Importers are asking us for one bench machine that drills and also takes light milling cuts, for repair shops, schools and home workshops.
We want a benchtop mill-drill that we can build under several labels.

1. Volume: 2,000 a year.
2. It drills 16 mm holes in mild steel. Allow 3 kN of thrust at the drill, from a pull of no more than 250 N on the feed handle.
3. At least ten spindle speeds, the slowest 360 rpm or less and the fastest 2,900 rpm or more.
4. Drilling depth of at least 70 mm in one feed, and at least 200 mm between table and closed chuck.
5. It reaches the middle of a plate 240 mm wide.
6. A table of at least 400 x 140 mm that moves at least 200 mm along and 100 mm across, with dials that read 0.1 mm or finer. It takes clamps for 12 mm T-slots (DIN 650).
7. Milling with side forces up to 400 N. Customers' cutter holders have a Morse taper 2 shank with an M10 thread (DIN 228 A). Tanged Morse taper 2 drills must fit too.
8. One person sets the head's height without tools. The head must not sink when it is unclamped, and must stay in line over the work.
9. With covers shut, at most 1,000 mm high with the head fully raised, and 800 mm wide with the table centred. At most 100 kg. It is held to the bench by four M12 bolts.
10. Supply: 230 V from a 10 A earthed socket (AS/NZS 3112).
11. Opening the drive cover or the chuck guard stops the motor. It never restarts by itself, nor after a power cut.

The maker is an iron foundry with a machine shop. Its lathes cut metric V-threads only, and assembly is by hand.

---

## What a 16 mm drill asks for

At 0.15 mm feed per turn and a cutting pressure of 2,500 N/mm², the torque is 2,500 x 0.15 x 16² / 8 = 12 Nm. At 360 rpm that is 450 W. I take a 550 W, 1,400 rpm capacitor motor, which suits a 10 A socket.

The 3 kN thrust tries to bend the column backwards, and milling adds 400 N sideways. These two loads set the column, the quill and the tool holding.

## Three choices that shape the machine

| Question | Option | At the brief's limits | Result |
|---|---|---|---|
| Height | Head slides on a fixed round column | Nothing keeps it from swinging; a turn of 1° moves the drill 3.4 mm at 195 mm radius | Loses the hole |
| | Cast box column with dovetail | At 120 x 100 x 8 mm and 550 mm long, about 13 kg against 4 kg for a tube, plus a third pair of ways | Rejected |
| | Round column rises in a socket, its rack running in a groove | Rack 12 mm wide, groove 12.1 mm | Chosen |
| Speeds | One belt, ten steps | At 13 mm a step, 130 mm of pulley instead of 52 mm | Too tall |
| | Electronic control, one ratio | 450 W at an eighth of top speed needs a 3.6 kW motor | Beyond the socket |
| | Two belts over an idler, four steps each | Twelve speeds in 52 mm | Chosen |
| Belt pull | Pulley fixed on the sliding spindle | The pull bends the spindle, and the pulley moves with the feed | Rejected |
| | Pulley on a sleeve with its own bearings | The spindle slides through a spline | Chosen |

## Column and lift

The column is a 70 mm tube with a 60 mm bore. With the spindle 195 mm from its axis, 3 kN gives 585 Nm. Over a section modulus of 15,500 mm³ that is 38 MPa. The socket guides the column over 100 mm at every height.

A crank turns a single-start worm, the worm a 20-tooth bronze gear, and the gear the rack. One turn lifts 4.7 mm, and the range is 115 mm. The lathes can't cut the worm's thread, so it must be milled. The worm's lead angle is 4.8°. At a friction coefficient of 0.1 the friction angle is 5.7°, so on paper the head stays up when it is unclamped. The head can still be swung about the column, by its own clamp.

## Getting twelve speeds under the lid

The pitch diameters, from the bottom up, are 101, 84, 67 and 50 mm on the motor; 69, 86, 103 and 120 mm on the idler; 126, 109, 92 and 75 mm on the spindle. Each pair adds up to the same sum on every level, so one belt length serves all its steps. The belts can't share a level, which leaves 4 x 3 = 12 speeds.

- Slowest: 1,400 x 50/120 x 69/126 = 319 rpm.
- Fastest: 1,400 x 101/69 x 120/75 = 3,279 rpm.

The idler swings on an arm, so both belts tighten together. An eccentric cam pushes the motor out, and a lever locks it.

At 319 rpm, 550 W gives 16.5 Nm. The belt's net pull is then 262 N on the 126 mm step. The sleeve's two 6005 bearings take the pull of both strands in the head. The upper one sits in a tower that rises into the pulley's hollow and so saves height.

## Quill and tool holding

The quill is 52 mm in diameter and travels 80 mm. Its upper end is a hollow skirt that rises round the drive sleeve. At full stroke about 106 mm, two diameters, is still guided. The spline stays engaged over 35 mm throughout.

The feed pinion has 18 teeth of module 1.5, so its pitch radius is 13.5 mm. The knobs are widest about 207 mm from its axis. For 3 kN the pull is 3,000 x 13.5/207 = 196 N before friction and the return spring. The rack is cut into the round quill and is only about 17 mm wide at the pitch line, which puts roughly 370 MPa on a pinion tooth. The pinion shaft is therefore 42CrMo4.

The spindle has a Morse taper 2 socket and an 11 mm bore for an M10 drawbar, which engages 18 mm of thread, so side load can't shake the shank loose. With the drawbar out, tanged drills fit and a drift slot frees them. The chuck only sticks on its B16 taper, so it is for drilling.

## Table slides

The table is 440 x 160 mm on crossed dovetails with gibs. Past each end come a bearing plate, dial, wheel and handle, about 129 mm in all. This makes 699 mm, within the 800 mm allowed.

The leadscrews are M18 x 2, since the lathes cut V-threads. At 400 N the thread needs about 0.7 Nm, or 16 N at the handle, before slide friction. Forty marks on a 2 mm lead read 0.05 mm. The bronze nuts turn in their seats to suit the screws before they are screwed fast.

## Stopping the motor

One microswitch sits under the drive lid and another at the guard's pivot. Both lie in series with the coil of a no-volt switch. Opening the lid or swinging the guard aside drops the motor out, and shutting it doesn't restart it.

An overload doesn't drop the no-volt switch out, so a protector that resets itself would start the motor again once it has cooled. The motor's thermal protector is therefore reset by hand, at a button on the terminal box.

## What each piece is made of

| Pieces | Material | Process | What it asks of the shape |
|---|---|---|---|
| Base, saddle, table, head, socket | Cast iron | Sand cast, machined | Draft, machining stock, core openings |
| Column | S235 tube | Turned, ground | Stock on 75 mm tube |
| Quill | C45 | Turned, rack cut, ground | Room for the cutter |
| Spindle, pinion shaft | 42CrMo4 | Turned, hobbed, ground | Reliefs, hob run-out |
| Lift gear, feed nuts | Phosphor bronze | Turned; gear hobbed | Plain bores and spigots |
| Pulleys | Aluminium A356 | Gravity die cast, turned | Hollow large ends |
| Tray, lid | DC01, 0.8 mm | Deep drawn, pierced | 45 mm corners |
| Handwheels, knobs | Bakelite | Moulded on steel inserts | No undercuts |
| Switch box | ABS V0 | Injection moulded | Even 2.5 mm wall, draft |
| Bearing spacers, dials, hub | 11SMnPb30 | Turned from bar | Stock sizes |
| Shield | Polycarbonate | Cut, bent | 12 mm inside bends |

Motor, chuck, arbor, belts, bearings, switches and fasteners are bought.

## Building it up

1. Feed nuts, saddle, gib and cross screw go on the base, then the table and its screw.
2. Column, rack, gear and worm are built into the socket, which is bolted down.
3. The head gets its sleeve, then quill with spindle, feed shaft and spring.
4. Cam, motor, tray, pulleys, belts, chuck and lid follow, then the wiring.
5. The head goes on the column, and the guard on the head.

## Check against the brief

1. 2,000 a year: the processes suit it; not costed. The riveted nameplate carries each label.
2. 16 mm, 3 kN: 196 N of pull before friction and spring, which leaves 54 N for both. Their share has to be worked out, then tested, and the spokes lengthened if it is more. The lower spindle bearing carries the thrust alone, at about half its static rating: missed, as its light series should take only a quarter axially. A 7005 angular contact bearing, of the same size, must replace it.
3. Speeds: met, twelve from 319 to 3,279 rpm. There is a gap between 749 and 1,457 rpm, where the belts would have to share a level.
4. Depth 80 mm, and 220 mm from table to chuck with the head fully raised: met.
5. Plate: met. The socket is the nearest obstacle, 138 mm behind the spindle at table level, against 120 mm.
6. Table: met, 440 x 160 mm, travel 231 x 120 mm, 0.05 mm marks, 12 mm slots.
7. Shanks: met, by M10 drawbar and drift slot. Milling at 400 N: to be tested, once the clamps' grip is worked out against its 78 Nm about the column.
8. Height setting without tools: met, by clamp lever and crank, with under 20 N at the crank before friction. The worm holds on paper, down to a friction coefficient of 0.08; to be tested greased, and if the head sinks, the worm needs a friction washer. Staying in line: missed by about 0.2 mm either way, the play of the rack in its groove, so an exact position must be found again after a change of height. Before release, a sprung pad in the socket must press the rack against one side of its groove; its force has to be worked out, and the crank will turn a little harder.
9. 899 mm high when raised, 699 mm wide, about 90 kg, four 14 mm bolt holes: met.
10. Supply: met, 6 A even at 50% efficiency and a power factor of 0.8.
11. Interlocks: met for the drive lid, for swinging the guard aside, after a power cut and after an overload. Missed for raising the guard: once its thumb screw is loosened, the shield slides up by as much as 80 mm with the motor running. Before release, a catch at the pivot must hold the shield's height while the guard is shut, so that it can be reset only with the guard swung aside and the motor off; its form has to be worked out. The model doesn't yet have the 7005 bearing, the sprung pad or the guard's catch.

Weak spots I accept, unless marked open:

- The head lowers only 35 mm. The spindle nose gets no closer to the table than 134 mm, so flat work must be raised in a vice for milling.
- Feed backlash can't be adjusted. The user feeds against the cut and locks the other slide.
- In the lowest speed the belts slip before the motor stalls. All grooves have 38°, also on the small steps. Open: the 16 mm drill takes 400 W there, about twice the rating of a Z belt on a 50 mm step. A stronger belt drive must be worked out.
- If both belts are at their shortest, the motor's slide has next to nothing to spare.
- After an overload the user must press stop before resetting the protector, or the motor starts as the button goes in. Open: the protector must break the no-volt coil's circuit instead.
- The return spring takes a slight set at its first full stroke.
- The chip ring and depth pointer are glued, and the switch box's screws bear straight on ABS.

design.py (build123d, millimetres) builds the pieces and their assembly, and ends with product, the parts list, where each made piece names the folder of its shop programs. Its other words: bodies: what moves as one, the first standing still; joins: how the copies of a body hold; joints: a tree, each at 0 in the pose drawn; stops: copies that meet at the end of a range; couples: gears, screws, belts and cables; followers: pushed along until they touch; springs: their two ends; cables: drawn only; order: each copy with the way it comes from, and how far; show: about six seconds of the product at work; carries: the load of its use; yearly: how many are made in a year; spec: the ratings, loads, sizes and flows of such a product; tolerances: datums, sizes and fits that matter, by piece. Part 1 of 4:

FILE: design.py
"""Benchtop round-column mill-drill, 16 mm. The spindle's axis is the product's z axis."""
from collections import namedtuple
from math import acos, atan2, cos, degrees, hypot, pi, radians, sin, sqrt, tan

from build123d import *


# Fits and castings
PLAY, CLOSE, TIGHT, SNUG, DRAFT, STOCK, SKIN, CAST_R = 0.05, 0.03, 0.04, 0.02, 1.5, 3, 2, 3
PITCH = {3: 0.5, 4: 0.7, 5: 0.8, 6: 1, 8: 1.25, 10: 1.5, 12: 1.75}
BEARINGS = {6001: (12, 28, 8, 17.1), 6005: (25, 47, 12, 32), 6202: (15, 35, 11, 21.4), 6904: (20, 37, 9, 25.5)}  # bore, outside, width, inner ring
KEY_W, KEY_L, KEY_DEEP, KEY_OUT = 4, 16, 2.5, 1.8  # DIN 6885
DOGS = {6: (4, 3), 8: (5.5, 4)}  # across and long, ISO 4028

# Base and slides
BASE_W, BASE_FRONT, BASE_BACK, BASE_WALL, BLOCK_W = 314, -138, 288, 5, 166
LEDGE_H, PAD_H, SIDE_H, PAD_AT, SIDE_AT, FOOT_W, FOOT_H = 37, 41, 48, 72, 130, 56, 4
BOLT_X, BOLT_AT = 120, 96
WAY_Z, WAY_H, WAY_ANGLE, WAY_END, PEDESTAL_Y, SEAT_Y = 119, 16, 60, 88, 110, -133
BASE_H, WAY_RUN = WAY_Z + WAY_H, WAY_H / tan(radians(WAY_ANGLE))
Y_WAY, X_WAY = 58, 52  # half widths of the dovetails
GIB_T, GIB_W, GIB_FLOOR = 5.8, 16.5, 4.5
GIB_ROOM = GIB_T / sin(radians(WAY_ANGLE)) + 0.5
SADDLE_L, SADDLE_FRONT, SADDLE_BACK, SADDLE_H, WING_Z = 200, -81, 61, 52, 22
X_GIB_AT, LOCK_AT, Y_GIB_AT = (-73, 73), (-30, 30), (-60, -10, 40)
Y_LOCK_AT = 15  # on the saddle's right side, under the table
LOCK_L, LOCK_HEAD, LOCK_ARM, LOCK_LEAN = 62, 12, 27, 33
TABLE_L, TABLE_W, TABLE_T, TABLE_X, TABLE_Y = 440, 160, 34, -6, -27
TABLE_Z = WAY_Z + SADDLE_H + TABLE_T
SLOT_Y, SLOT_W, SLOT_DEEP, TEE_W, TEE_H = 44, 12, 20, 21, 8  # T-slots, DIN 650 size 12
POCKET_X, POCKET_W, POCKET_L, POCKET_DEEP = 191, 30, 136, 21
GROOVE_Z, GROOVE_W, GROOVE_LIP, GROOVE_TEE, GROOVE_DEEP = -17, 7, 3, 10.5, 9
STOP_D, STOP_H, STOP_HOLE, STOP_BORE, STOP_FLOOR, STOP_X = 14, 10, 6.6, 10.5, 4, (-128, 167)
STOP_PLATE_W, STOP_PLATE_T, STOP_PLATE_Z = 20, 3, 39
X_TRAVEL, Y_TRAVEL = ((SADDLE_L - TABLE_L) / 2 - TABLE_X, -(STOP_PLATE_W + STOP_D) / 2 - STOP_X[0] - TABLE_X), (-45, 75)

# Leadscrews and handwheels
LEAD_D, LEAD, LEAD_PLAIN, X_THREAD, Y_SCREW_L, Y_PLAIN_L = 18, 2, 15, 276, 174, 18
X_SCREW_Z, Y_SCREW_Z, Y_NUT_Y, NUT_D, SPIGOT_D, X_SPIGOT, Y_SPIGOT = 164, 101, -24, 28, 20, 16, 7
X_NUT_SCREW, Y_NUT_SCREW, SHIM_T = 26, 28.5, 0.5  # the shims are chosen to leave the X screw 0.05 of end play
END_W, END_T, END_L, END_SCREW_Y, END_SCREW_Z, FLANGE_D, FLANGE_L, FLANGE_SCREW = 124, 10, 26, 40, 14, 84, 31, 29
END_FLAT, FLANGE_FLAT, BEARING_CLEAR, SPOT_D = 19, 26, 23, 15
DOWEL_Y, DOWEL_D, DOWEL_L, DOWEL_DEEP = 53, 4, 12, 7
DIAL_D, DIAL_L, DIAL_TICKS, TICK_D, TICK_DEEP = 42, 16, 40, 1, 0.3
WHEEL_D, WHEEL_AT, WHEEL_HUB, RIM_Z, RIM_T, HANDLE_R, HANDLE_L, HANDLE_INSERT = 105, 17, 16, 11, 13, 43.5, 62, 11
HANDLE_PIN, HANDLE_SEAT = 50, 49.4
BUSH_D, BUSH_L, WHEEL_KEY = 22, WHEEL_AT + WHEEL_HUB + 0.5, 21

# Column and its lift
COLUMN_Y, COLUMN_D, COLUMN_BORE, COLUMN_Z, COLUMN_L = 195, 70, 60, 130, 510
SOCKET_H, SOCKET_FOOT, SOCKET_TOP, SOCKET_FLANGE, SOCKET_FLATS, SOCKET_FLANGE_T, SOCKET_SCREW = 202, 117, 106, 166, 144, 24, 50
CHAMBER_D, CHAMBER_H, LIFT = 98, 102, (-35, 80)
MODULE, BACKLASH, GEAR_TEETH, GEAR_W, WORM_D, WORM_SEAT = 1.5, 0.15, 20, 14, 18, 22
WORM_ANGLE = degrees(atan2(MODULE, WORM_D))  # the lead angle, at which the teeth of gear and rack slant too
RACK_PITCH = pi * MODULE / cos(radians(WORM_ANGLE))
RACK_W, RACK_H, RACK_BACK, RACK_Z, RACK_L, RACK_SCREWS = 12, 10, 34.3, 170, 335, (9, 320)
GEAR_X, GEAR_Z = RACK_BACK + RACK_H - MODULE + MODULE * GEAR_TEETH / 2, 143
WORM_Z, WORM_BOSS, POCKET_D, HOUSING_BACK = GEAR_Z + (MODULE * GEAR_TEETH + WORM_D) / 2, 90, 36, 40
WORM_END, CRANK_R, CRANK_HUB, CRANK_SPLIT, CRANK_L, CRANK_BORE, CRANK_TURN = 30, 40, 26, 21, 35, 14, 20  # the crank's circle stays clear of the feed knobs' with the head right down
CLAMP_Y, CLAMP_X, SOCKET_CLAMP_Z, HEAD_CLAMP_Z, SLIT_W, SAW_D, SAW_Y = 50, 36, 177, 62, 3, 125, 80

# Head, in heights above its underside
HEAD_Z, HEAD_H, HEAD_W, HEAD_FRONT, HEAD_BACK, HEAD_WALL, FACE_W = 510, 208, 76, -38, 264, 5, 84
BOSS_X, BOSS_D, FEED_Z, PINION_TEETH, FEED_BORE = 45, 60, 50, 18, 32
QUILL_D, QUILL_L, QUILL_COLLAR, QUILL_COLLAR_L, BUMPER_T, STROKE = 52, 220, 63, 30, 2, 80
SKIRT_L, SKIRT_BORE = 46, 42  # above its top bearing the quill rises round the drive sleeve, so that two diameters stay guided at full stroke
QUILL_Z, FEED_Y = -QUILL_COLLAR_L - BUMPER_T, QUILL_D / 2 - MODULE + MODULE * PINION_TEETH / 2
FEED_TURN = degrees(STROKE / (MODULE * PINION_TEETH / 2))
GUIDE_Z, GUIDE_DEEP, QUILL_LOCK_Z, QUILL_LOCK_X, QUILL_FLAT, QUILL_LOCK_TURN = 35, 3, 43, -77, 25, 30
QUILL_LOCK_TIP = QUILL_FLAT + PITCH[10] * QUILL_LOCK_TURN / 360  # the lock is free while its handle hangs
NOSE_Z, SPINDLE_L, MT2, MT2_L, B16, TAPER = -56, 346, 17.78, 67, 15.733, 1 / 20.02  # Morse taper 2; chuck seat B16
SPLINE_M, SPLINE_TEETH, SPLINE_ANGLE, SPLINE_Z = 0.8, 21, 20, 224
SPINDLE_BORE, DRAWBAR_D, DRAWBAR_L, DRAWBAR_THREAD, DRAWBAR_HEAD, DRAWBAR_FLATS = 11, 10, 300, 30, (16, 10), (13, 3)  # M10, for MT2 shanks to DIN 228 A
SLEEVE_Z, SLEEVE_NOSE, SPACER_L, SLEEVE_SEAT, SLEEVE_BORE, SLEEVE_PILOT, SLEEVE_SPLINE = 196, 42, 12, 30, 19, 15.25, (-26, 9)
TOWER_D, TOWER_Z = 60, 238  # the sleeve's bearings sit in a tower that rises into the spindle pulley
QUILL_WAY, QUILL_ROOM_D, QUILL_ROOM = 145, 55, 190  # the bore that guides the quill, and the cored room for its skirt above
PULLEY_KEY_W, PULLEY_KEY_H, PULLEY_KEY_L, PULLEY_KEY_DEEP, PULLEY_KEY_OUT = 8, 7, 28, 4, 3.3  # DIN 6885
CLIP_Z = SLEEVE_Z + 2 * BEARINGS[6005][2] + SPACER_L
HUB_D, HUB_X, HUB_L, HUB_BORE, SCALE_L, SCALE_BORE, STOP_R, POINTER_D, POINTER_DEEP = 70, 88.5, 31, 20, 16, 62, 23, 5, 6
SPOKE_D, SPOKE_LEAN, SPOKE_TURN, SPOKE_Z, SPOKE_ROOT, SPOKE_L, KNOB_D, KNOB_L = 12, 25, 188, 2, 36, 154, 41, 47
SPOKE_SINK, STUD_L, HUB_KEY_W, HUB_KEY_L, HUB_KEY_DEEP, HUB_KEY_OUT = 10, 11, 6, 25, 3.5, 2.8  # key to DIN 6885
DEPTH_LOCK_Z, DEPTH_LOCK_TURN, DEPTH_LAND = 21, -22, 31
CUP_D, CUP_L, CUP_T, STRIP_W, STRIP_T, COIL_STEP, COIL_HALVES, STRIP_BEND = 54, 24, 1.5, 18, 0.8, 0.7, 16, 3.6  # spring
LAMP_Y, WEB_Z, WEB_T = 104, 112, 7

# Belt drive
MOTOR_STEPS, IDLER_STEPS, SPINDLE_STEPS = (101, 84, 67, 50), (120, 103, 86, 69), (126, 109, 92, 75)  # pitch diameters; the idler stands on its small step
STEP_H, PULLEY_Z, PULLEY_HUB, FRONT_GROOVE, REAR_GROOVE = 13, 226, 12, 1, 2
FRONT_BELT_L, REAR_BELT_L = 652, 642  # pitch lengths of Z belts 630 and 620
PULLEY_H, BELT_W, BELT_H, BELT_OUT, VEE_DEEP, VEE = 4 * STEP_H, 10, 6, 2.5, 9.5, tan(radians(19))
IDLER_X, IDLER_BORE, IDLER_HUB, MOTOR_BOSS, MOTOR_KEY = 24, 30, 47, 40, (5, 2.3)
BELL_MOUTH, BELL_D, BELL_H = 102, 76, 15  # the spindle pulley's hollow, over the head's tower
PIVOT, ARM_W, ARM_T, PIN_COLLAR = (-22, 140), 32, 12, 3
MOTOR_H, MOTOR_D, MOTOR_L, MOTOR_Z, MOTOR_SHAFT, MOTOR_FEET = 71, 144, 220, 212, 14, [(x, z) for x in (-56, 56) for z in (-45, -135)]  # IEC 71 B3
PLATE_T, ROD_D, ROD_L, ROD_X, ROD_Z, ROD_FLAT, RIB_X, MOTOR_SLIDE, MOTOR_LOCK_Y = 6, 16, 75, 42, 140, 6.5, 60, (-16, 14), 230
CAM_D, CAM_THROW, CAM_T, CAM_Y, CAM_Z, TENSION_D, REAR_X = 50, 16, 15, 254, 177, 12, 43
CAM_SLOT_W, CAM_SLOT_Y, CAM_SLOT_Z, CAM_SCREW_TURN, CAM_DOG = 16, 222, 132, 40, 3.5

# Belt cover, switch box and guard
COVER_W, COVER_FRONT, COVER_L, COVER_R, COVER_T, TRAY_H, LID_H, RIM_W, SKIRT_H = 208, -85, 520, 45, 0.8, 47, 52, 7, 5
COVER_Y, NAME_W, NAME_H, NAME_Z = COVER_FRONT + COVER_L / 2, 78, 44, 26
HINGE_X, HINGE_Y, HINGE_RIVETS, LID_OPEN = -COVER_W / 2 - 13, (110, 320), (-12, 12), 105
TRAY_SCREWS = [(x, y) for x in (-31, 31) for y in (-28, 244)]
BOX_W, BOX_FRONT, BOX_WALL, BOX_BOTTOM, BOX_STEP, BOX_TOP, BOX_SCREWS = 85, -115, 2.5, 5, 147, 189, (15, 198)
BOX_FACE = [(-72, BOX_BOTTOM + 1), (-100, 54), (-100, 61), (BOX_FRONT, 89), (BOX_FRONT, BOX_TOP - 1.5)]
SWITCH_Z, SWITCH_SCREWS, ROCKER_Z, BUSH_AT = 140, [(x, -34) for x in (-21, 21)], 75, [(x, -50) for x in (-20, 20)]
CORD_D, CORD_R, CORD_Z, CORD_HOLE, CORD_BORE, CORD_GRIP_Z, CLIP_EYE = 6.8, 25, 204, 14, 11, 150, (-12, 0, 5.8)  # the cords sweep through open bushes and are clamped inside the box
CORDS_AT = [(x + 1.5, y) for x, y in BUSH_AT]
LEAD_AT, LEAD_HOLE, LEADS_D = [(-6, -70), (-31, -70)], 10, 5  # for the leads of the lid's switch and the guard's
GUARD_X, GUARD_Y, GUARD_Z, GUARD_D, GUARD_BORE, GUARD_SEAT, GUARD_RING = -125, -7, 87, 34, 28, 25, 17
BRACKET_Z, BRACKET_H, BRACKET_FOOT, BRACKET_FRONT, BRACKET_T, BRACKET_W = 81, 108, 18, -19, 14, 39
BAR_W, BAR_L, SHIELD_T, SHIELD_H, SHIELD_Z, SHIELD_R, SHIELD_SCREWS = 16, 372, 3, 148, -208, 12, (24, 77, 130)
SHIELD = [(BAR_W / 2, 22), (BAR_W / 2, -50), (41, -83), (172, -83), (205, -50), (205, 22)]
TONGUE_L, TONGUE_T, TONGUE_SCREW, LUG_L, GUARD_OPEN, GUARD_LIFT = 40, 12, 31, 25, 162, 80

# Interlocks: two V3 microswitches with roller levers
V3_L, V3_H, V3_T, V3_HOLES, V3_HINGE, V3_ROLLER, ROLLER_D, V3_TILT = 27.8, 15.9, 10.3, [(-11.1, 5.15), (11.1, -5.15)], (-11.5, 8.2), (25, 3.6), 4.8, (0.1, 6.9)
LID_SWITCH_Y, LID_SWITCH_Z, LID_TILT, LID_SCREW_Y, LID_SCREW_Z = 12, 226, 1, 23, 241
SHEET_T, CATCH_X, CATCH_Y, CATCH_W, CATCH_TOP, CATCH_FOOT, CATCH_FORK, CATCH_L, CATCH_RIVET = 1.5, 90.5, 11, 44, 22, 10.5, 54, 71, -13
NOTCH_TURN, NOTCH_FLOOR, NOTCH_D, GUARD_TILT = 45, 14.7, 20, 6.5
MOUNT_Z, MOUNT_H, MOUNT_X, MOUNT_SCREWS = 69, 15, (22, 50), [(x, 9.5) for x in (28, 44)]

X, Y, Z = Vector(1, 0, 0), Vector(0, 1, 0), Vector(0, 0, 1)
CUT, KEEP, LOW = Mode.SUBTRACT, Mode.INTERSECT, (Align.CENTER, Align.CENTER, Align.MIN)


def centres(d1, d2, length):
    """The distance at which a belt lies tight on two pitch diameters."""
    b = length / 4 - pi * (d1 + d2) / 8
    return b + sqrt(b * b - (d1 - d2) ** 2 / 8)


FRONT_BELT, REAR_BELT = (SPINDLE_STEPS[FRONT_GROOVE], IDLER_STEPS[-1 - FRONT_GROOVE], FRONT_BELT_L), (IDLER_STEPS[-1 - REAR_GROOVE], MOTOR_STEPS[REAR_GROOVE], REAR_BELT_L)
IDLER_Y = sqrt(centres(*FRONT_BELT) ** 2 - IDLER_X ** 2)
MOTOR_Y = IDLER_Y + sqrt(centres(*REAR_BELT) ** 2 - IDLER_X ** 2)
PLATE_Y, ARM_L = MOTOR_Y - MOTOR_H - PLATE_T, hypot(IDLER_X - PIVOT[0], IDLER_Y - PIVOT[1])
CAM_TURN, CAM_TIGHT = [degrees(acos(min(1, (PLATE_Y - inward - CAM_Y - CAM_D / 2) / CAM_THROW))) for inward in (0, MOTOR_SLIDE[0])]
CAM_SLACK = 270 - degrees(acos((HEAD_H - CAM_Z - CAM_D / 2) / CAM_THROW))  # well off the motor plate, the cam rises against the tray

# Hole tables: a hole starts at its mouth and runs along its way
Bore = namedtuple("Bore", "kind d depth way at blind pitch")


def holes(kind, d, depth, way, *mouths, blind=False, pitch=None):
    return [Bore(kind, d, depth, Vector(way), Vector(at), blind, pitch or PITCH.get(d)) for at in mouths]


def slanted(lean, turn=0):
    """A direction that leans out of the xy plane toward +z."""
    return Vector(cos(radians(lean)) * cos(radians(turn)), cos(radians(lean)) * sin(radians(turn)), sin(radians(lean)))


def spoke_seat(mouth, way, depth, blind=False):
    """A reamed socket that takes a spoke's bending, and the thread that draws it home."""
    return holes("reamed", SPOKE_D, SPOKE_SINK - 0.5, -way, mouth, blind=True) + holes("tapped", 8, depth, -way, mouth - SPOKE_SINK * way, blind=blind)


def roller(tilt):
    """The middle of a microswitch's roller, with its lever at a tilt."""
    return Vector(V3_HINGE) + Vector(V3_ROLLER).rotate(Axis.Z, tilt)


def box_top(y):
    return BOX_TOP + 0.15 + (y - HEAD_FRONT) * tan(radians(1))


LID_SWITCH_AT = Plane((COVER_W / 2 - COVER_T, LID_SWITCH_Y, LID_SWITCH_Z), -Y, -X).location
GUARD_SWITCH_AT = Plane((NOTCH_FLOOR + ROLLER_D / 2) * slanted(0, NOTCH_TURN) + (SHEET_T + V3_T) * Z, slanted(0, NOTCH_TURN - 90), -Z).location * Pos(-roller(GUARD_TILT))
SOCKET_SCREWS = [(x, y) for x in (-SOCKET_SCREW, SOCKET_SCREW) for y in (-SOCKET_SCREW, SOCKET_SCREW)]
BOLTS = [(x, y, PAD_H) for x in (-BOLT_X, BOLT_X) for y in (BASE_FRONT + BOLT_AT, BASE_BACK - BOLT_AT)]
SPOKES = [slanted(SPOKE_LEAN, SPOKE_TURN + 120 * k) for k in range(3)]
X_GIB_Z, Y_GIB_Z, NUT_WEB = SADDLE_H - WAY_H / 2, WAY_H / 2, (WAY_H + 1, SADDLE_H - WAY_H - 1)
BRACKET_SCREWS, TONGUE_Y = [(10, BRACKET_Z + z) for z in (14, BRACKET_H - 14)], BRACKET_FRONT + BRACKET_T - GUARD_Y
SEAMS = [GUARD_Z - BRACKET_Z + k * GUARD_RING for k in (1.5, 3.5)]
EARTHS, TERMINALS, PASSAGE = [Vector(-30, HEAD_FRONT, z) for z in (80, 100)], Vector(10, HEAD_FRONT, 80), Vector(31.5, HEAD_FRONT, 132)  # inside the switch box
CLIPS = [Vector(-HEAD_W / 2, y, z) for y, z in ((73, 150), (105, 180))]
GRIPS_AT = [Vector(x + side * CLIP_EYE[0], HEAD_FRONT, CORD_GRIP_Z) for (x, _), side in zip(CORDS_AT, (-1, 1))]
CLAMP_ROD, CLAMP_ROD_L, DEPTH_LOCK = slanted(35), 96, slanted(0, DEPTH_LOCK_TURN)
CAM_AXIS, CAM_SCREW, CAM_POCKET = Vector(-CAM_THROW, 0, CAM_T / 2), slanted(0, CAM_SCREW_TURN), slanted(0, 90 - CAM_TURN + CAM_SCREW_TURN)
HOLES = {
    "bolts": holes("plain", 14, PAD_H + STOCK, -Z, *BOLTS),
    "base": holes("plain", 22, 26, Y, (0, SEAT_Y, Y_SCREW_Z)) + holes("plain", 5, 24, Y, (-46, SEAT_Y, 109))
    + holes("tapped", 8, 14, Y, *[(x, SEAT_Y, Y_SCREW_Z) for x in (-FLANGE_SCREW, FLANGE_SCREW)], blind=True)
    + holes("tapped", 10, 17, -Z, *[(x, COLUMN_Y + y, BASE_H) for x, y in SOCKET_SCREWS]),
    "saddle": holes("reamed", SPIGOT_D, NUT_WEB[1] - NUT_WEB[0], -Z, (0, 0, NUT_WEB[1])) + holes("plain", 6.6, Y_NUT_SCREW - NUT_WEB[0] - Y_SPIGOT, -Z, (0, Y_NUT_Y, Y_NUT_SCREW))
    + holes("plain", 9, 30, -Y, (0, SADDLE_BACK, X_NUT_SCREW), blind=True) + holes("tapped", 8, SADDLE_BACK - 30 - SPIGOT_D / 2 + 1, -Y, (0, SADDLE_BACK - 30, X_NUT_SCREW))
    + holes("tapped", 8, 29, Y, *[(x, SADDLE_FRONT, X_GIB_Z) for x in X_GIB_AT + LOCK_AT])
    + holes("tapped", 8, 25, -X, *[(BLOCK_W / 2, y, Y_GIB_Z) for y in (*Y_GIB_AT, Y_LOCK_AT)])
    + holes("tapped", 6, 11, Y, *[(x, SADDLE_FRONT, STOP_PLATE_Z) for x in (-10, 10)], blind=True),
    "table": [h for s in (-1, 1) for kind, d, depth, y in (("tapped", 8, 15, END_SCREW_Y), ("reamed", DOWEL_D, DOWEL_DEEP + 1, DOWEL_Y))
              for h in holes(kind, d, depth, -s * X, *[(s * TABLE_L / 2, k * y, X_SCREW_Z + END_SCREW_Z - TABLE_Z) for k in (-1, 1)], blind=True)],
    "plugs": holes("tapped", 8, 6, -Z, *[(x, y, -POCKET_DEEP) for x in (-POCKET_X, POCKET_X) for y in (-17, 17)]),  # they hold the table for milling, and are then sealed
    "y nut": holes("tapped", 6, 14, Z, (0, 0, -Y_SPIGOT), blind=True),
    "gear pin": holes("tapped", 10, 12, -Z, (0, 0, HOUSING_BACK), blind=True, pitch=1) + holes("plain", 4, HOUSING_BACK - 24, -Z, (0, 0, HOUSING_BACK - 14), blind=True) + holes("plain", 3, 11, Y, (0, -11, 12), blind=True),
    "end plate": holes("plain", 9, END_T - 1, -Z, *[(x, END_SCREW_Z, END_T - 1) for x in (-END_SCREW_Y, END_SCREW_Y)]),
    "dowels": holes("plain", DOWEL_D + 0.1, DOWEL_DEEP - 1, Z, *[(x, END_SCREW_Z, 0) for x in (-DOWEL_Y, DOWEL_Y)], blind=True),

    "flange": holes("plain", 9, END_T - 1, -Z, *[(x, 0, END_T - 1) for x in (-FLANGE_SCREW, FLANGE_SCREW)]),
    "handle": holes("plain", 8.2, HANDLE_SEAT, Z, (0, 0, 0)),
    "dial": holes("tapped", 4, 11, Y, (0, -DIAL_D / 2, 10)),
    "lock screw": holes("reamed", 6, LOCK_HEAD, -X, (LOCK_HEAD / 2, 0, LOCK_L - LOCK_HEAD / 2)),

    "socket": holes("plain", 11, SOCKET_FLANGE_T, Z, *[(x, y, 0) for x, y in SOCKET_SCREWS])
    + holes("plain", 11, CLAMP_X, X, (-CLAMP_X, CLAMP_Y, SOCKET_CLAMP_Z)) + holes("tapped", 10, CLAMP_X + 2, -X, (CLAMP_X + 2, CLAMP_Y, SOCKET_CLAMP_Z))
    + holes("tapped", 6, HOUSING_BACK - 10, -Y, (WORM_BOSS - 11, HOUSING_BACK, WORM_Z)),
    "column": holes("tapped", 4, 6, -X, *[(RACK_BACK, 0, RACK_Z - COLUMN_Z + z) for z in RACK_SCREWS]) + holes("tapped", 5, 6, X, (-COLUMN_D / 2, 0, BASE_H + CHAMBER_H - LIFT[1] - COLUMN_Z - 4.25)),
    "rack": holes("plain", 4.5, 5.5, -X, *[(5.5, 0, z) for z in RACK_SCREWS]),
    "crank": holes("reamed", CRANK_BORE, CRANK_HUB, -Z, (0, 0, CRANK_HUB)) + holes("tapped", 6, 14, -Z, (CRANK_R, 0, CRANK_L), blind=True) + holes("tapped", 6, 13, Y, (0, -19, 12)),
    "head": holes("tapped", 6, 12, -Z, *[(x, y, HEAD_H) for x, y in TRAY_SCREWS], blind=True) + holes("reamed", 15, 40, -Z, (*PIVOT, HEAD_H), blind=True)
    + holes("tapped", 4, 13, Y, (0, HEAD_FRONT, BOX_SCREWS[0])) + holes("tapped", 4, 8, Y, (8, HEAD_FRONT, BOX_SCREWS[1]), TERMINALS, *EARTHS, blind=True)
    + holes("tapped", 8, 13, Y, (0, HEAD_FRONT, GUIDE_Z)) + holes("plain", 6.5, 77, Y, PASSAGE) + holes("tapped", 5, HEAD_WALL + 1, X, *CLIPS) + holes("tapped", 5, 7.5, Y, *GRIPS_AT, blind=True)
    + holes("reamed", ROD_D, ROD_L, -Y, *[(x, HEAD_BACK, ROD_Z) for x in (-ROD_X, ROD_X)], blind=True)
    + holes("reamed", POINTER_D, POINTER_DEEP + 1, -X, (HEAD_W / 2, FEED_Y - HUB_D / 2, FEED_Z), blind=True)
    + holes("tapped", 10, 20, X, (-BOSS_X, 0, QUILL_LOCK_Z)) + holes("tapped", 6, 12, X, *[(-BOSS_X, y, z) for y, z in BRACKET_SCREWS], blind=True)
    + holes("plain", 4, 8, X, (-BOSS_X, FEED_Y, FEED_Z - CUP_D / 2 + 1), blind=True) + holes("plain", 4, 8, -X, (BOSS_X, FEED_Y, FEED_Z + STOP_R), blind=True)
    + holes("plain", 11, CLAMP_X, X, (-CLAMP_X, COLUMN_Y + CLAMP_Y, HEAD_CLAMP_Z)) + holes("tapped", 10, CLAMP_X + 2, -X, (CLAMP_X + 2, COLUMN_Y + CLAMP_Y, HEAD_CLAMP_Z))
    + holes("tapped", 10, RIB_X - ROD_X - 5, -X, (RIB_X, MOTOR_LOCK_Y, ROD_Z)) + holes("plain", TENSION_D + 0.2, 2 * REAR_X, -X, (REAR_X, CAM_Y, CAM_Z)),
    "lamp": holes("tapped", 10, WEB_T, -Z, (0, LAMP_Y, WEB_Z + WEB_T), pitch=1),
    "vents": holes("plain", 7, HEAD_W, -X, *[(HEAD_W / 2, y, z) for y in (LAMP_Y - 14, LAMP_Y + 34) for z in (20, WEB_Z - 12)]),
    "clamp screw": spoke_seat(14 * Z + 15 * CLAMP_ROD, CLAMP_ROD, STUD_L + 2, blind=True),
    "hub": [h for way in SPOKES for h in spoke_seat(SPOKE_Z * Z + SPOKE_ROOT * way, way, 17)] + holes("tapped", 8, 24, -X, (HUB_D / 2, 0, 6)),
    "depth collar": holes("tapped", 8, 20, -DEPTH_LOCK, HUB_D / 2 * DEPTH_LOCK + DEPTH_LOCK_Z * Z) + holes("plain", 4, 7, Z, (6 * Z + STOP_R * slanted(0, 100.3)), blind=True),
    "quill lock screw": holes("plain", 3, 9, -Y, (0, 4.5, -QUILL_LOCK_X - QUILL_LOCK_TIP)),
    "quill lock handle": holes("reamed", 9, 15, -X, (7.5, 0, 0)) + holes("plain", 3, 15, -Y, (0, 7.5, 0)),
    "motor pulley": holes("tapped", 6, 12, -X, (20, 0, -PULLEY_HUB / 2)),
    "idler arm": holes("reamed", 15, ARM_T, -Z, (0, 0, ARM_T), (ARM_L, 0, ARM_T)),
    "motor plate": holes("tapped", 6, PLATE_T, -Z, *[(x, z, PLATE_T) for x, z in MOTOR_FEET]),
    "cam": holes("reamed", TENSION_D, CAM_T, -Z, (-CAM_THROW, 0, CAM_T)) + holes("plain", 9, 17, -CAM_SCREW, CAM_AXIS + 38 * CAM_SCREW, blind=True)
    + holes("tapped", 8, 17, -CAM_SCREW, CAM_AXIS + 21 * CAM_SCREW),
    "tension lever": holes("plain", DOGS[8][0] + 0.1, CAM_DOG, -CAM_POCKET, REAR_X * Z + TENSION_D / 2 * CAM_POCKET, blind=True),
    "box": holes("plain", CORD_HOLE, 4, -Z, *[(x, y, box_top(y)) for x, y in BUSH_AT]) + holes("plain", LEAD_HOLE, 4, -Z, *[(x, y, box_top(y)) for x, y in LEAD_AT]),
    "bracket": holes("plain", 6.6, BRACKET_FOOT, X, *[(-BRACKET_FOOT, y, z - BRACKET_Z) for y, z in BRACKET_SCREWS])
    + holes("tapped", 5, 9.5, -Y, *[(GUARD_X + BOSS_X + TONGUE_SCREW, GUARD_Y + TONGUE_Y, z) for z in SEAMS], blind=True)
    + holes("tapped", 4, 8, -Y, *[(GUARD_X + BOSS_X + x, GUARD_Y + TONGUE_Y, GUARD_Z - BRACKET_Z + MOUNT_Z + z) for x, z in MOUNT_SCREWS], blind=True),
    "switch mount": holes("tapped", 3, SHEET_T, -Z, *[(GUARD_SWITCH_AT * Pos(x, y, V3_T)).position for x, y in V3_HOLES]),
    "knuckle": holes("plain", 5.5, TONGUE_T, -Y, (TONGUE_SCREW, TONGUE_Y + TONGUE_T, GUARD_RING / 2)),
    "guard sleeve": holes("plain", 5.2, 6, X, (-GUARD_SEAT / 2, 0, 7)),
    "guard ring": holes("tapped", 5, 5.5, X, (-GUARD_D / 2, 0, 7)),
    "bar": holes("tapped", 4, 6, -X, *[(BAR_W / 2, 0, z - 8) for z in SHIELD_SCREWS]) + holes("tapped", 6, 14, -Z, (0, 0, BAR_L))
    + holes("tapped", 4, 6, -Y, (0, BAR_W / 2, BAR_L - 5 * GUARD_RING - GUARD_LIFT - 4)),
}


# Features
def flat(points):
    """A face through (u, v) corners; a third number rounds that corner."""
    with BuildSketch() as face:
        Polygon(*[p[:2] for p in points], align=None)
        for u, v, radius in (p for p in points if len(p) == 3):
            fillet(face.vertices().sort_by_distance((u, v, 0))[0], radius)
    return face.sketch


def rect(u0, u1, v0, v1, radius=0):
    return [(u, v, radius) if radius else (u, v) for u, v in ((u0, v0), (u1, v0), (u1, v1), (u0, v1))]


def prism(plane, points, depth, draft=0, mode=Mode.ADD, both=False):
    """Extrudes an outline from a plane; with draft it narrows on its way."""
    ways = (1, -1) if both else (1 if depth > 0 else -1,)
    halves = [extrude(plane * flat(points), abs(depth), way * plane.z_dir, taper=draft, mode=Mode.PRIVATE) for way in ways]
    add(Part() + halves, mode=mode)


def pocket(plane, points, depth, draft=0, mode=CUT):
    """A cast hollow from a plane, with a rounded floor."""
    with BuildPart(mode=Mode.PRIVATE) as room:
        prism(plane, points, depth, draft)
        fillet(room.faces().sort_by(Axis(plane.origin, depth * plane.z_dir))[-1].edges(), CAST_R)
    add(room.part, mode=mode)


def turn(outside, inside=(), plane=Plane.XY, mode=Mode.ADD):
    """Revolves (diameter, height) corners about the plane's normal; a third number rounds that corner."""
    inside = inside or [(0, outside[0][1]), (0, outside[-1][1])]
    corners = [(p[0] / 2, *p[1:]) for p in (*outside, *inside[::-1])]
    revolve(plane * (Plane.XZ * flat(corners)), Axis(plane.origin, plane.z_dir), mode=mode)


def stepped(z, *steps, edge=0.5):
    """The corners of a shaft from z on, by (diameter, end) steps, chamfered toward both ends."""
    points, sizes = [], [d for d, _ in steps]
    for k, (d, end) in enumerate(steps):
        for at, way, before in ((z, 1, sizes[:k]), (end, -1, sizes[k + 1:])):
            proud = all(d - other > 2 * edge for other in before)
            points += [(d - 2 * edge, at), (d, at + way * edge)][::way] if proud else [(d, at)]
        z = end
    return points


def bored(z, *steps, edge=0.5):
    """The corners of a bore from z on, by (diameter, end) steps, chamfered at both mouths."""
    starts, (first, _), (last, end) = [z, *[step[1] for step in steps]], steps[0], steps[-1]
    corners = [(d, at) for (d, stop), start in zip(steps, starts) for at in (start, stop)]
    return [(first + 2 * edge, z), (first, z + edge), *corners[1:-1], (last, end - edge), (last + 2 * edge, end)]


def rod(at, way, d, length, mode=Mode.ADD):
    add(Solid.make_cylinder(d / 2, length, Plane(at, z_dir=way)), mode=mode)


def drill(piece):
    for h in HOLES[piece]:
        rod(h.at - 0.5 * h.way, h.way, h.d, h.depth + 0.5, CUT)
        if h.kind == "tapped" and h.blind:
            rod(h.at, h.way, h.d - h.pitch, h.depth + 2 * h.pitch, CUT)


def drill_sockets(piece):
    """Holes with spoke sockets, in whose conical floors the spokes seat."""
    drill(piece)
    for h in HOLES[piece]:
        if h.kind == "reamed":
            turn([(h.d, h.depth), (h.d - 5, h.depth + 1.5)], plane=Plane(h.at, z_dir=h.way), mode=CUT)


def slot(plane, length, width, depth, mode=CUT):
    """A round-ended slot along the plane's x, sunk below it."""
    with BuildSketch(plane) as face:
        SlotOverall(length, width)
    extrude(face.sketch, -depth, mode=mode)


def key_seat(d, z):
    slot(Plane((d / 2, 0, z), Z, X), KEY_L, KEY_W, KEY_DEEP)


def keyway(d, z0, z1, width=KEY_W, out=KEY_OUT):
    prism(Plane.XY.offset(z0), rect(0, d / 2 + out, -width / 2, width / 2), z1 - z0, mode=CUT)


def ticks(d, count, start, step):
    """(x, y, length) of the grooves round a dial's edge; every fifth is long."""
    return [(*tuple((d / 2 + TICK_D / 2 - TICK_DEEP) * slanted(0, start + k * step))[:2], 3.5 if k % 5 else 5.5) for k in range(count)]


DIAL_MARKS, SCALE_MARKS = ticks(DIAL_D, DIAL_TICKS, 0, 360 / DIAL_TICKS), ticks(HUB_D, STROKE + 1, 180, -FEED_TURN / STROKE)  # 0.05 of the slides, 1 of the quill


def engrave(marks):
    add([Solid.make_cylinder(TICK_D / 2, length, Plane((x, y, 0))) for x, y, length in marks], mode=CUT)


def tooth_points(module, teeth, backlash, angle=20, grow=0):
    """Points along an involute outline, four to a flank, with a tooth on +x."""
    pitch = module * teeth / 2
    base, root, tip = pitch * cos(radians(angle)), pitch - 1.25 * module + grow, pitch + module + grow
    involute = lambda r: tan(a := acos(min(base / r, 1))) - a
    half = lambda r: (pi * module / 2 - backlash) / 2 / pitch + involute(pitch) - involute(r)
    low = max(base, root + 0.2)
    flank = [(r, half(r)) for r in (root, low, (low + tip) / 2, tip)]
    return [(r * cos(t), r * sin(t)) for k in range(teeth) for side in (-1, 1) for r, a in flank[::-side] for t in [2 * pi * k / teeth + side * a]]


def gear(z0, z1, *form, twist=0):
    p = tooth_points(*form)
    with BuildSketch(Plane.XY.offset(z0)) as face:
        with BuildLine():
            for k in range(0, len(p), 8):
                Line(p[k], p[k + 1])
                ThreePointArc(*p[k + 1:k + 4])
                RadiusArc(p[k + 3], p[k + 4], -hypot(*p[k + 3]))
                ThreePointArc(*p[k + 4:k + 7])
                Polyline(p[k + 6], p[k + 7], p[(k + 8) % len(p)])
        make_face()
    if twist:
        add(Solid.extrude_linear_with_rotation(face.sketch.face().rotate(Axis.Z, -twist / 2), (0, 0, z0), (z1 - z0) * Z, twist))
    else:
        extrude(face.sketch, z1 - z0)


def gap(tip, at, backlash=0):
    """The section of one gap between rack or worm teeth whose tips stand at tip."""
    half = lambda below: pi * MODULE / 4 + backlash / 2 + (MODULE - below) * tan(radians(20))
    return [(tip - below, at + side * half(below)) for below, side in ((-0.2, -1), (2.25 * MODULE, -1), (2.25 * MODULE, 1), (-0.2, 1))]


def rack_teeth(plane, tip, gaps, way=None):
    add([extrude(plane * flat(gap(tip, z)), 20, way, both=True, mode=Mode.PRIVATE) for z in gaps], mode=CUT)


def dovetail(root, way, near, far, depth=WAY_H + 1):
    """The section of a dovetail groove that widens from its mouth along way; near and far are the half widths of the way in it."""
    run = depth / tan(radians(WAY_ANGLE)) - WAY_RUN
    return [(WAY_RUN - near, root), (far - WAY_RUN, root), (far + run, root + way * depth), (-near - run, root + way * depth)]


def beside_way(half):
    """The section that is cut away beside a dovetail way, whose sharp edge keeps a land."""
    land = half - WAY_LAND
    return [(half - WAY_RUN, 0), (land, WAY_H * (1 - WAY_LAND / WAY_RUN)), (land, WAY_H), (2 * half, WAY_H), (2 * half, 0)]


RACK_GAPS = [BASE_H + GEAR_Z - RACK_Z + (k - CRANK_TURN / 360) * RACK_PITCH for k in range(-19, 37)]
QUILL_GAPS = [FEED_Z - QUILL_Z + k * pi * MODULE for k in range(-2, 19)]


# Base, saddle and table
def base_outside():
    side, block, low, top = BASE_W / 2, BLOCK_W / 2 + 3, Plane.XY.offset(-STOCK), BASE_H + STOCK
    with BuildPart() as base:
        lean = (LEDGE_H + STOCK) * tan(radians(DRAFT))
        steps = [(0, -STOCK), (lean, LEDGE_H, 14), (PAD_AT - 4, LEDGE_H, 3), (PAD_AT, PAD_H, 3), (SIDE_AT - 7, PAD_H, 6), (SIDE_AT, SIDE_H, 7)]
        prism(Plane.YZ, [(BASE_FRONT + y, *rest) for y, *rest in steps] + [(BASE_BACK - y, *rest) for y, *rest in steps[::-1]], side, both=True)
        prism(low, rect(-side, side, BASE_FRONT - 5, BASE_BACK + 5), top, DRAFT, KEEP)
        prism(low, rect(-block, block, BASE_FRONT, BASE_BACK), top + STOCK, DRAFT)
        for s in (-1, 1):
            prism(Plane.XY.offset(top), rect(s * (Y_WAY + 1), s * BLOCK_W, 2 * BASE_FRONT, PEDESTAL_Y - STOCK), -WAY_H, 3, CUT)
    return base.part


def base_casting():  # hollow from below
    side, block, wall, top = BASE_W / 2, BLOCK_W / 2 + 3, BASE_WALL, BASE_H + STOCK
    with BuildPart() as base:
        add(base_outside())
        for half, front, back, start, end in [(side - wall, BASE_FRONT + wall, BASE_BACK - wall, -STOCK, LEDGE_H - wall), (block - wall, BASE_FRONT + 11, BASE_BACK - wall - 1.5, 25, 80),
                                              (side - wall - 1.5, BASE_FRONT + SIDE_AT + wall, BASE_BACK - SIDE_AT - wall, 25, SIDE_H - wall),
                                              (block - wall - 2.5, SEAT_Y + 20, BASE_BACK - wall - 4, 75, WAY_Z - wall - 1),
                                              (43, SEAT_Y + 21.5, WAY_END - wall, 105, BASE_H - 7), (block - wall - 4, PEDESTAL_Y + wall + 1, BASE_BACK - wall - 6, 105, BASE_H - 8)]:
            pocket(Plane.XY.offset(start), rect(-half, half, front, back, 8), end - start, 2)
        for x, y, _ in BOLTS:
            turn([(22, -STOCK), (28, LEDGE_H - wall)], plane=Plane((x, y, 0)))  # faced with the feet, these bosses take the bench bolts' pull off the ledges
        for x, y in SOCKET_SCREWS:
            turn([(22, BASE_H - 17), (24, BASE_H - 8)], plane=Plane((x, COLUMN_Y + y, 0)))
        turn([(85, 110), (82, top)], plane=Plane((-3, COLUMN_Y, 0)), mode=CUT)  # passes the column, but not its rack
        arch = [(side - FOOT_W + 5, -STOCK), (side - FOOT_W - 6, FOOT_H)]
        prism(Plane.XZ, arch + [(-x, z) for x, z in arch[::-1]], 2 * BASE_BACK, mode=CUT, both=True)
    return base.part


Y_SLOT, Y_SLOT_W = [TABLE_Y + Y_NUT_Y + end + way * NUT_D / 2 for end, way in zip(Y_TRAVEL, (-1, 1))], NUT_D + 4
SEAT_W, SEAT_Z, WAY_LAND = FLANGE_D + 34, Y_SCREW_Z - FLANGE_D / 2 - 1, 0.6


def make_base():
    with BuildPart() as base:
        add(base_casting())
        prism(Plane.XY, rect(-BASE_W, BASE_W, 2 * BASE_FRONT, 2 * BASE_BACK), BASE_H, mode=KEEP)
        prism(Plane.XY.offset(WAY_Z), rect(-BLOCK_W, BLOCK_W, WAY_END, PEDESTAL_Y), WAY_H, mode=CUT)
        for side in (-1, 1):
            prism(Plane.XZ.offset(-WAY_END), [(side * x, WAY_Z + z) for x, z in beside_way(Y_WAY)], BASE_BACK, mode=CUT)
        prism(Plane.XY.offset(SEAT_Z), rect(-SEAT_W / 2, SEAT_W / 2, SEAT_Y - 30, SEAT_Y, 10), BASE_H, mode=CUT)  # seat of the flange
        slot(Plane((0, sum(Y_SLOT) / 2, BASE_H), Y, Z), Y_SLOT[1] - Y_SLOT[0], Y_SLOT_W, 8)  # its ends stop the feed nut
        drill("bolts")
        drill("base")
    return base.part

def make_saddle():
    with BuildPart() as saddle:
        prism(Plane.XY, rect(-BLOCK_W / 2, BLOCK_W / 2, SADDLE_FRONT, SADDLE_BACK), WING_Z)
        prism(Plane.XY.offset(WING_Z), rect(-SADDLE_L / 2, SADDLE_L / 2, SADDLE_FRONT, SADDLE_BACK), SADDLE_H - WING_Z)
        prism(Plane.XZ, dovetail(0, 1, Y_WAY + PLAY, Y_WAY + GIB_ROOM), SADDLE_L, mode=CUT, both=True)
        prism(Plane.YZ, dovetail(SADDLE_H, -1, X_WAY + GIB_ROOM, X_WAY + PLAY), SADDLE_L, mode=CUT, both=True)
        rod((0, Y_NUT_Y, NUT_WEB[0]), Z, SPIGOT_D, Y_SPIGOT + 1, CUT)  # seats of the Y feed nut and its screw
        rod((0, Y_NUT_Y, Y_NUT_SCREW), Z, 11, SADDLE_H, CUT)
        drill("saddle")
    return saddle.part


CHANNEL_W, CHANNEL_TOP = 58, -26.5


def table_pockets():
    for x in (-POCKET_X, POCKET_X):
        pocket(Plane.XY.offset(STOCK), rect(x - POCKET_W / 2, x + POCKET_W / 2, -POCKET_L / 2, POCKET_L / 2, 8), -POCKET_DEEP - STOCK, 2)


def table_channel():  # cored for the leadscrew
    half, low, end = CHANNEL_W / 2, CHANNEL_TOP - 40, POCKET_X - POCKET_W / 2 - 8
    with BuildPart() as channel:
        prism(Plane.YZ, [(-half - 3, low), (half + 3, low), (half, CHANNEL_TOP, 6), (-half, CHANNEL_TOP, 6)], TABLE_L, both=True)
        pocket(Plane.XY.offset(CHANNEL_TOP), rect(-end, end, 6 - half, half - 6, 8), 17, 3, Mode.ADD)
    return channel.part


def tee(at, mouth, lip, wide, deep):
    return [(at + side * w / 2, -z) for side in (1, -1) for w, z in [(mouth, 0), (mouth, lip), (wide, lip), (wide, deep)][::side]]


def make_table():
    with BuildPart() as table:
        prism(Plane.XY, rect(-TABLE_L / 2, TABLE_L / 2, -TABLE_W / 2, TABLE_W / 2), -TABLE_T - WAY_H)
        for side in (-1, 1):
            prism(Plane.YZ, [(side * y, -TABLE_T - z) for y, z in beside_way(X_WAY)], TABLE_L, mode=CUT, both=True)
            prism(Plane.YZ, tee(side * SLOT_Y, SLOT_W, SLOT_DEEP - TEE_H, TEE_W, SLOT_DEEP), POCKET_X, mode=CUT, both=True)
        prism(Plane((0, -TABLE_W / 2, 0), Z, X), tee(GROOVE_Z, GROOVE_W, GROOVE_LIP, GROOVE_TEE, GROOVE_DEEP), TABLE_L, mode=CUT, both=True)
        table_pockets()
        add(table_channel(), mode=CUT)
        drill("table")
        drill("plugs")
    return table.part


GIB_SCREW, DIMPLE_D = slanted(-WAY_ANGLE, 90), 8.2
X_GIB, Y_GIB = (SADDLE_L, X_GIB_AT + LOCK_AT), (SADDLE_BACK - SADDLE_FRONT, [Y_GIB_AT[1] - y for y in (*Y_GIB_AT, Y_LOCK_AT)])


def gib_section(stock=0):
    return [(y - z / tan(radians(WAY_ANGLE)), z) for y, z in rect(-GIB_W / 2, GIB_W / 2, -stock, GIB_T + stock)]


def make_gib(length, dimples):
    with BuildPart() as gib:
        prism(Plane.YZ, gib_section(), length / 2, both=True)
        for x in dimples:
            rod(x * X - GIB_FLOOR * GIB_SCREW, -GIB_SCREW, DIMPLE_D, 8, CUT)  # seats of the screws
    return gib.part


def make_lock_screw():
    with BuildPart() as screw:
        turn(stepped(0, (8, LOCK_L - LOCK_HEAD), (LOCK_HEAD, LOCK_L), edge=0.8))
        drill("lock screw")
    return screw.part


def make_lock_handle():
    with BuildPart() as handle:
        turn([(5, -6), (6 + SNUG, -5), (6 + SNUG, 7), (8, LOCK_ARM - 1.5), (5, LOCK_ARM)])
    return handle.part


def make_table_stop():
    with BuildPart() as stop:
        turn(stepped(0, (STOP_D, STOP_H)), [(STOP_HOLE, 0), (STOP_HOLE, STOP_FLOOR), (STOP_BORE, STOP_FLOOR), (STOP_BORE, STOP_H)])
    return stop.part


def make_stop_plate():
    with BuildPart() as plate:
        half = [(20, -10, 2), (20, 10, 2), (STOP_PLATE_W / 2, 10, 2), (STOP_PLATE_W / 2, 37, 5)]
        prism(Plane.XY, half + [(-x, *rest) for x, *rest in half[::-1]], STOP_PLATE_T)
        with GridLocations(20, 0, 2, 1):
            Hole(3.3)
    return plate.part


# Leadscrews and handwheels
X_NUT_H, Y_NUT_H = X_SCREW_Z - WAY_Z - NUT_WEB[1], WAY_Z + NUT_WEB[0] - Y_SCREW_Z


def make_feed_nut(height, spigot):  # it turns in its seat to suit the leadscrew, and is then screwed fast
    with BuildPart() as nut:
        turn(stepped(-spigot, (SPIGOT_D - CLOSE, 0), (NUT_D, height + 13)))
        rod((-NUT_D, 0, height), X, LEAD_D, 2 * NUT_D, CUT)
        if spigot == Y_SPIGOT:
            drill("y nut")
    return nut.part


def screw_end(z):
    """The steps of a leadscrew's end, for a bush that starts at z: seat, relief and thread of the dome nut."""
    return [(12, z + BUSH_L - 1), (7.6, z + BUSH_L + 2), (10, z + BUSH_L + 12)]


X_BUSH = TABLE_L / 2 + END_L


def make_x_screw():
    with BuildPart() as screw:
        half = [(LEAD_D, X_THREAD / 2), (LEAD_PLAIN, X_BUSH - BEARINGS[6001][2] - SHIM_T), *screw_end(X_BUSH)]
        back = [(d, -z) for (d, _), (_, z) in zip(half[:0:-1], half[-2::-1])]
        turn(stepped(-half[-1][1], *back, *half, edge=0.8))
        for side in (-1, 1):
            key_seat(12, side * (X_BUSH + WHEEL_KEY))
    return screw.part


def make_y_screw():
    with BuildPart() as screw:
        turn(stepped(-Y_SCREW_L, (LEAD_D, -Y_PLAIN_L), (LEAD_PLAIN, 0), *screw_end(FLANGE_L), edge=0.8))
        key_seat(12, FLANGE_L + WHEEL_KEY)
    return screw.part


def bearing_seats(length, both):
    _, d, w, _ = BEARINGS[6001]
    corners = bored(0, (d - SNUG, w), (BEARING_CLEAR, length - w), (d - SNUG, length))
    turn(corners if both else [(BEARING_CLEAR, 0), *corners[4:]], mode=CUT)


def end_plate_casting(stock=0):
    with BuildPart() as plate:
        prism(Plane.XY.offset(-stock), rect(-END_W / 2, END_W / 2, -16, 24, 6), END_T + stock, 2)
        turn([(DIAL_D + 2, -stock), (DIAL_D, END_L + stock)])
    return plate.part


def make_end_plate():
    with BuildPart() as plate:
        add(end_plate_casting())
        prism(Plane.XY.offset(END_T), rect(-20, 20, END_FLAT, 30), END_L, mode=CUT)
        bearing_seats(END_L, False)
        for h in HOLES["end plate"]:
            rod(h.at, Z, SPOT_D, END_T, CUT)
        drill("end plate")
        drill("dowels")
    return plate.part


def flange_casting(stock=0):
    with BuildPart() as flange:
        turn([(FLANGE_D, -stock), (FLANGE_D - 3, FLANGE_L + stock)])
        prism(Plane.XY.offset(-stock), rect(-50, 50, -50, FLANGE_FLAT + 3), 40, DRAFT, KEEP)
    return flange.part


def make_flange():
    with BuildPart() as flange:
        add(flange_casting())
        prism(Plane.XY, rect(-50, 50, FLANGE_FLAT, 50), FLANGE_L, mode=CUT)
        bearing_seats(FLANGE_L, True)
        for h in HOLES["flange"]:
            rod(h.at, Z, SPOT_D, FLANGE_L, CUT)
        drill("flange")
    return flange.part


X_INDEX, Y_INDEX, INDEX_T, INDEX_MARK = (18, 11), (58, 11), 1, (1, 8)


def make_index(width, length):
    with BuildPart() as plate:
        prism(Plane.XY, rect(-width / 2, width / 2, 0, length, 1), INDEX_T)
        prism(Plane.XY.offset(INDEX_T), rect(-0.1, 0.1, *INDEX_MARK), -TICK_DEEP, mode=CUT)
    return plate.part


def make_dial():
    with BuildPart() as dial:
        turn(stepped(0, (DIAL_D, DIAL_L), edge=0.2), bored(0, (BUSH_D, DIAL_L)))
        engrave(DIAL_MARKS)
        drill("dial")
    return dial.part


def make_wheel_bush():  # knurled where the wheel is moulded on
    with BuildPart() as bush:
        turn(stepped(0, (16.5, 1), (BUSH_D - PLAY, BUSH_L)), bored(0, (12, BUSH_L)))
        keyway(12, 0, BUSH_L)
    return bush.part


def make_handwheel():
    rim, front = WHEEL_D, RIM_Z + RIM_T
    with BuildPart() as wheel:
        turn([(40, 0, 2), (69, RIM_Z, 3), (rim - 0.6, RIM_Z, 3), (rim, RIM_Z + RIM_T / 2), (rim - 0.6, front, 3), (74, front, 2), (46, WHEEL_HUB - 2, 1), (42, WHEEL_HUB, 1)], [(BUSH_D - PLAY, 0), (BUSH_D - PLAY, WHEEL_HUB)])
        rod((HANDLE_R, 0, 0), Z, HANDLE_INSERT, front, CUT)
    return wheel.part


def make_handle_insert():  # knurled, in the handwheel's rim
    with BuildPart() as insert:
        turn([(HANDLE_INSERT, 0), (HANDLE_INSERT, RIM_T)], [(6, 0), (6, RIM_T)])
    return insert.part


WHEEL_NECK, CRANK_NECK = [(13.5, 0), (18, 24, 150)], [(14, 0)]


def handle_moulding(neck):
    with BuildPart() as handle:
        turn([*neck, (19, HANDLE_L - 3), (18.6, HANDLE_L, 1.5)], [(7.6, 0), (6.4, HANDLE_SEAT), (13.6, HANDLE_SEAT), (14.2, HANDLE_L)])
    return handle.part


def make_handle(neck):
    with BuildPart() as handle:
        add(handle_moulding(neck))
        drill("handle")
    return handle.part


# Column and its lift
def clamp_cuts(y, z, start, end):
    """The spot face for a clamp screw, and the saw's slit from start to end."""
    rod((-CLAMP_X, y + CLAMP_Y, z), -X, 26, 20, CUT)
    slot(Plane((SLIT_W / 2, y + SAW_Y, (start + end) / 2), Z, X), abs(end - start) + SAW_D, SAW_D, SLIT_W)


def socket_casting():
    with BuildPart() as socket:
        turn([(SOCKET_FLANGE, -9), (SOCKET_FLANGE, SOCKET_FLANGE_T - 1, 3), (SOCKET_FOOT, SOCKET_FLANGE_T + 1, 3), (SOCKET_TOP, SOCKET_H + 9)])
        housing = rect(24, 86, GEAR_Z - 30, WORM_Z + 22, 14)
        prism(Plane.XZ, housing, 22, DRAFT)
        prism(Plane.XZ, housing, -HOUSING_BACK, DRAFT)
        rod((60, 0, WORM_Z), X, 38, 40)
        prism(Plane.XZ, rect(-CLAMP_X - STOCK, CLAMP_X + STOCK, SOCKET_CLAMP_Z - 18, SOCKET_CLAMP_Z + 18, 8), -CLAMP_Y - 14, DRAFT)
        prism(Plane.XZ, rect(-SOCKET_FLANGE, WORM_BOSS + STOCK, -STOCK - 1, SOCKET_H + STOCK + 1), SOCKET_FLATS / 2, DRAFT, KEEP, both=True)
    return socket.part


SOCKET_SLIT, HEAD_SLIT, CHAMBER = (SOCKET_H + 70, 120), (-70, 55), [(CHAMBER_D + 4, 0), (CHAMBER_D, CHAMBER_H, 3)]


def make_socket():
    with BuildPart() as socket:
        add(socket_casting())
        prism(Plane.XY, rect(-SOCKET_FLANGE, WORM_BOSS, -SOCKET_FLANGE, SOCKET_FLANGE), SOCKET_H, mode=KEEP)
        turn([*CHAMBER, (COLUMN_D, CHAMBER_H), (COLUMN_D, SOCKET_H - 1), (COLUMN_D + 2, SOCKET_H)], mode=CUT)
        keyway(2 * (RACK_BACK + RACK_H), 0, SOCKET_H, RACK_W + 0.1, 0.7)
        rod((GEAR_X, HOUSING_BACK, GEAR_Z), -Y, POCKET_D, HOUSING_BACK + GEAR_W / 2 + 0.2, CUT)
        rod((WORM_END, 0, WORM_Z), X, WORM_SEAT, WORM_BOSS, CUT)
        clamp_cuts(0, SOCKET_CLAMP_Z, *SOCKET_SLIT)
        for x, y in SOCKET_SCREWS:
            rod((x, y, SOCKET_FLANGE_T - 2), Z, 18, 10, CUT)
        drill("socket")
    return socket.part


def make_column():
    with BuildPart() as column:
        turn(stepped(0, (COLUMN_D - PLAY, COLUMN_L), edge=1), [(COLUMN_BORE, 0), (COLUMN_BORE, COLUMN_L)])
        prism(Plane.YZ.offset(RACK_BACK), rect(-10, 10, RACK_Z - COLUMN_Z - 1, RACK_Z - COLUMN_Z + RACK_L + 1), 5, mode=CUT)
        drill("column")
    return column.part


def make_rack():
    with BuildPart() as rack:
        prism(Plane.XY, rect(0, RACK_H, -RACK_W / 2, RACK_W / 2), RACK_L)
        rack_teeth(Plane.XZ, RACK_H, RACK_GAPS, slanted(WORM_ANGLE, 90))
        for h in HOLES["rack"]:
            rod(h.at, X, 8, RACK_H, CUT)
        drill("rack")
    return rack.part


def make_lift_gear():  # right-handed like the worm
    with BuildPart() as wheel:
        gear(-GEAR_W / 2, GEAR_W / 2, MODULE, GEAR_TEETH, BACKLASH, twist=degrees(2 * GEAR_W / WORM_D / GEAR_TEETH))
        turn(bored(-GEAR_W / 2, (12, GEAR_W / 2)), mode=CUT)
    return wheel.part


def make_gear_pin():  # grease passes through it to gear and worm; the nipple's thread takes a puller
    with BuildPart() as pin:
        turn(stepped(-GEAR_W / 2, (12 - PLAY, GEAR_W / 2 + 0.2), (22, 18), (POCKET_D + TIGHT, HOUSING_BACK)))
        drill("gear pin")
    return pin.part
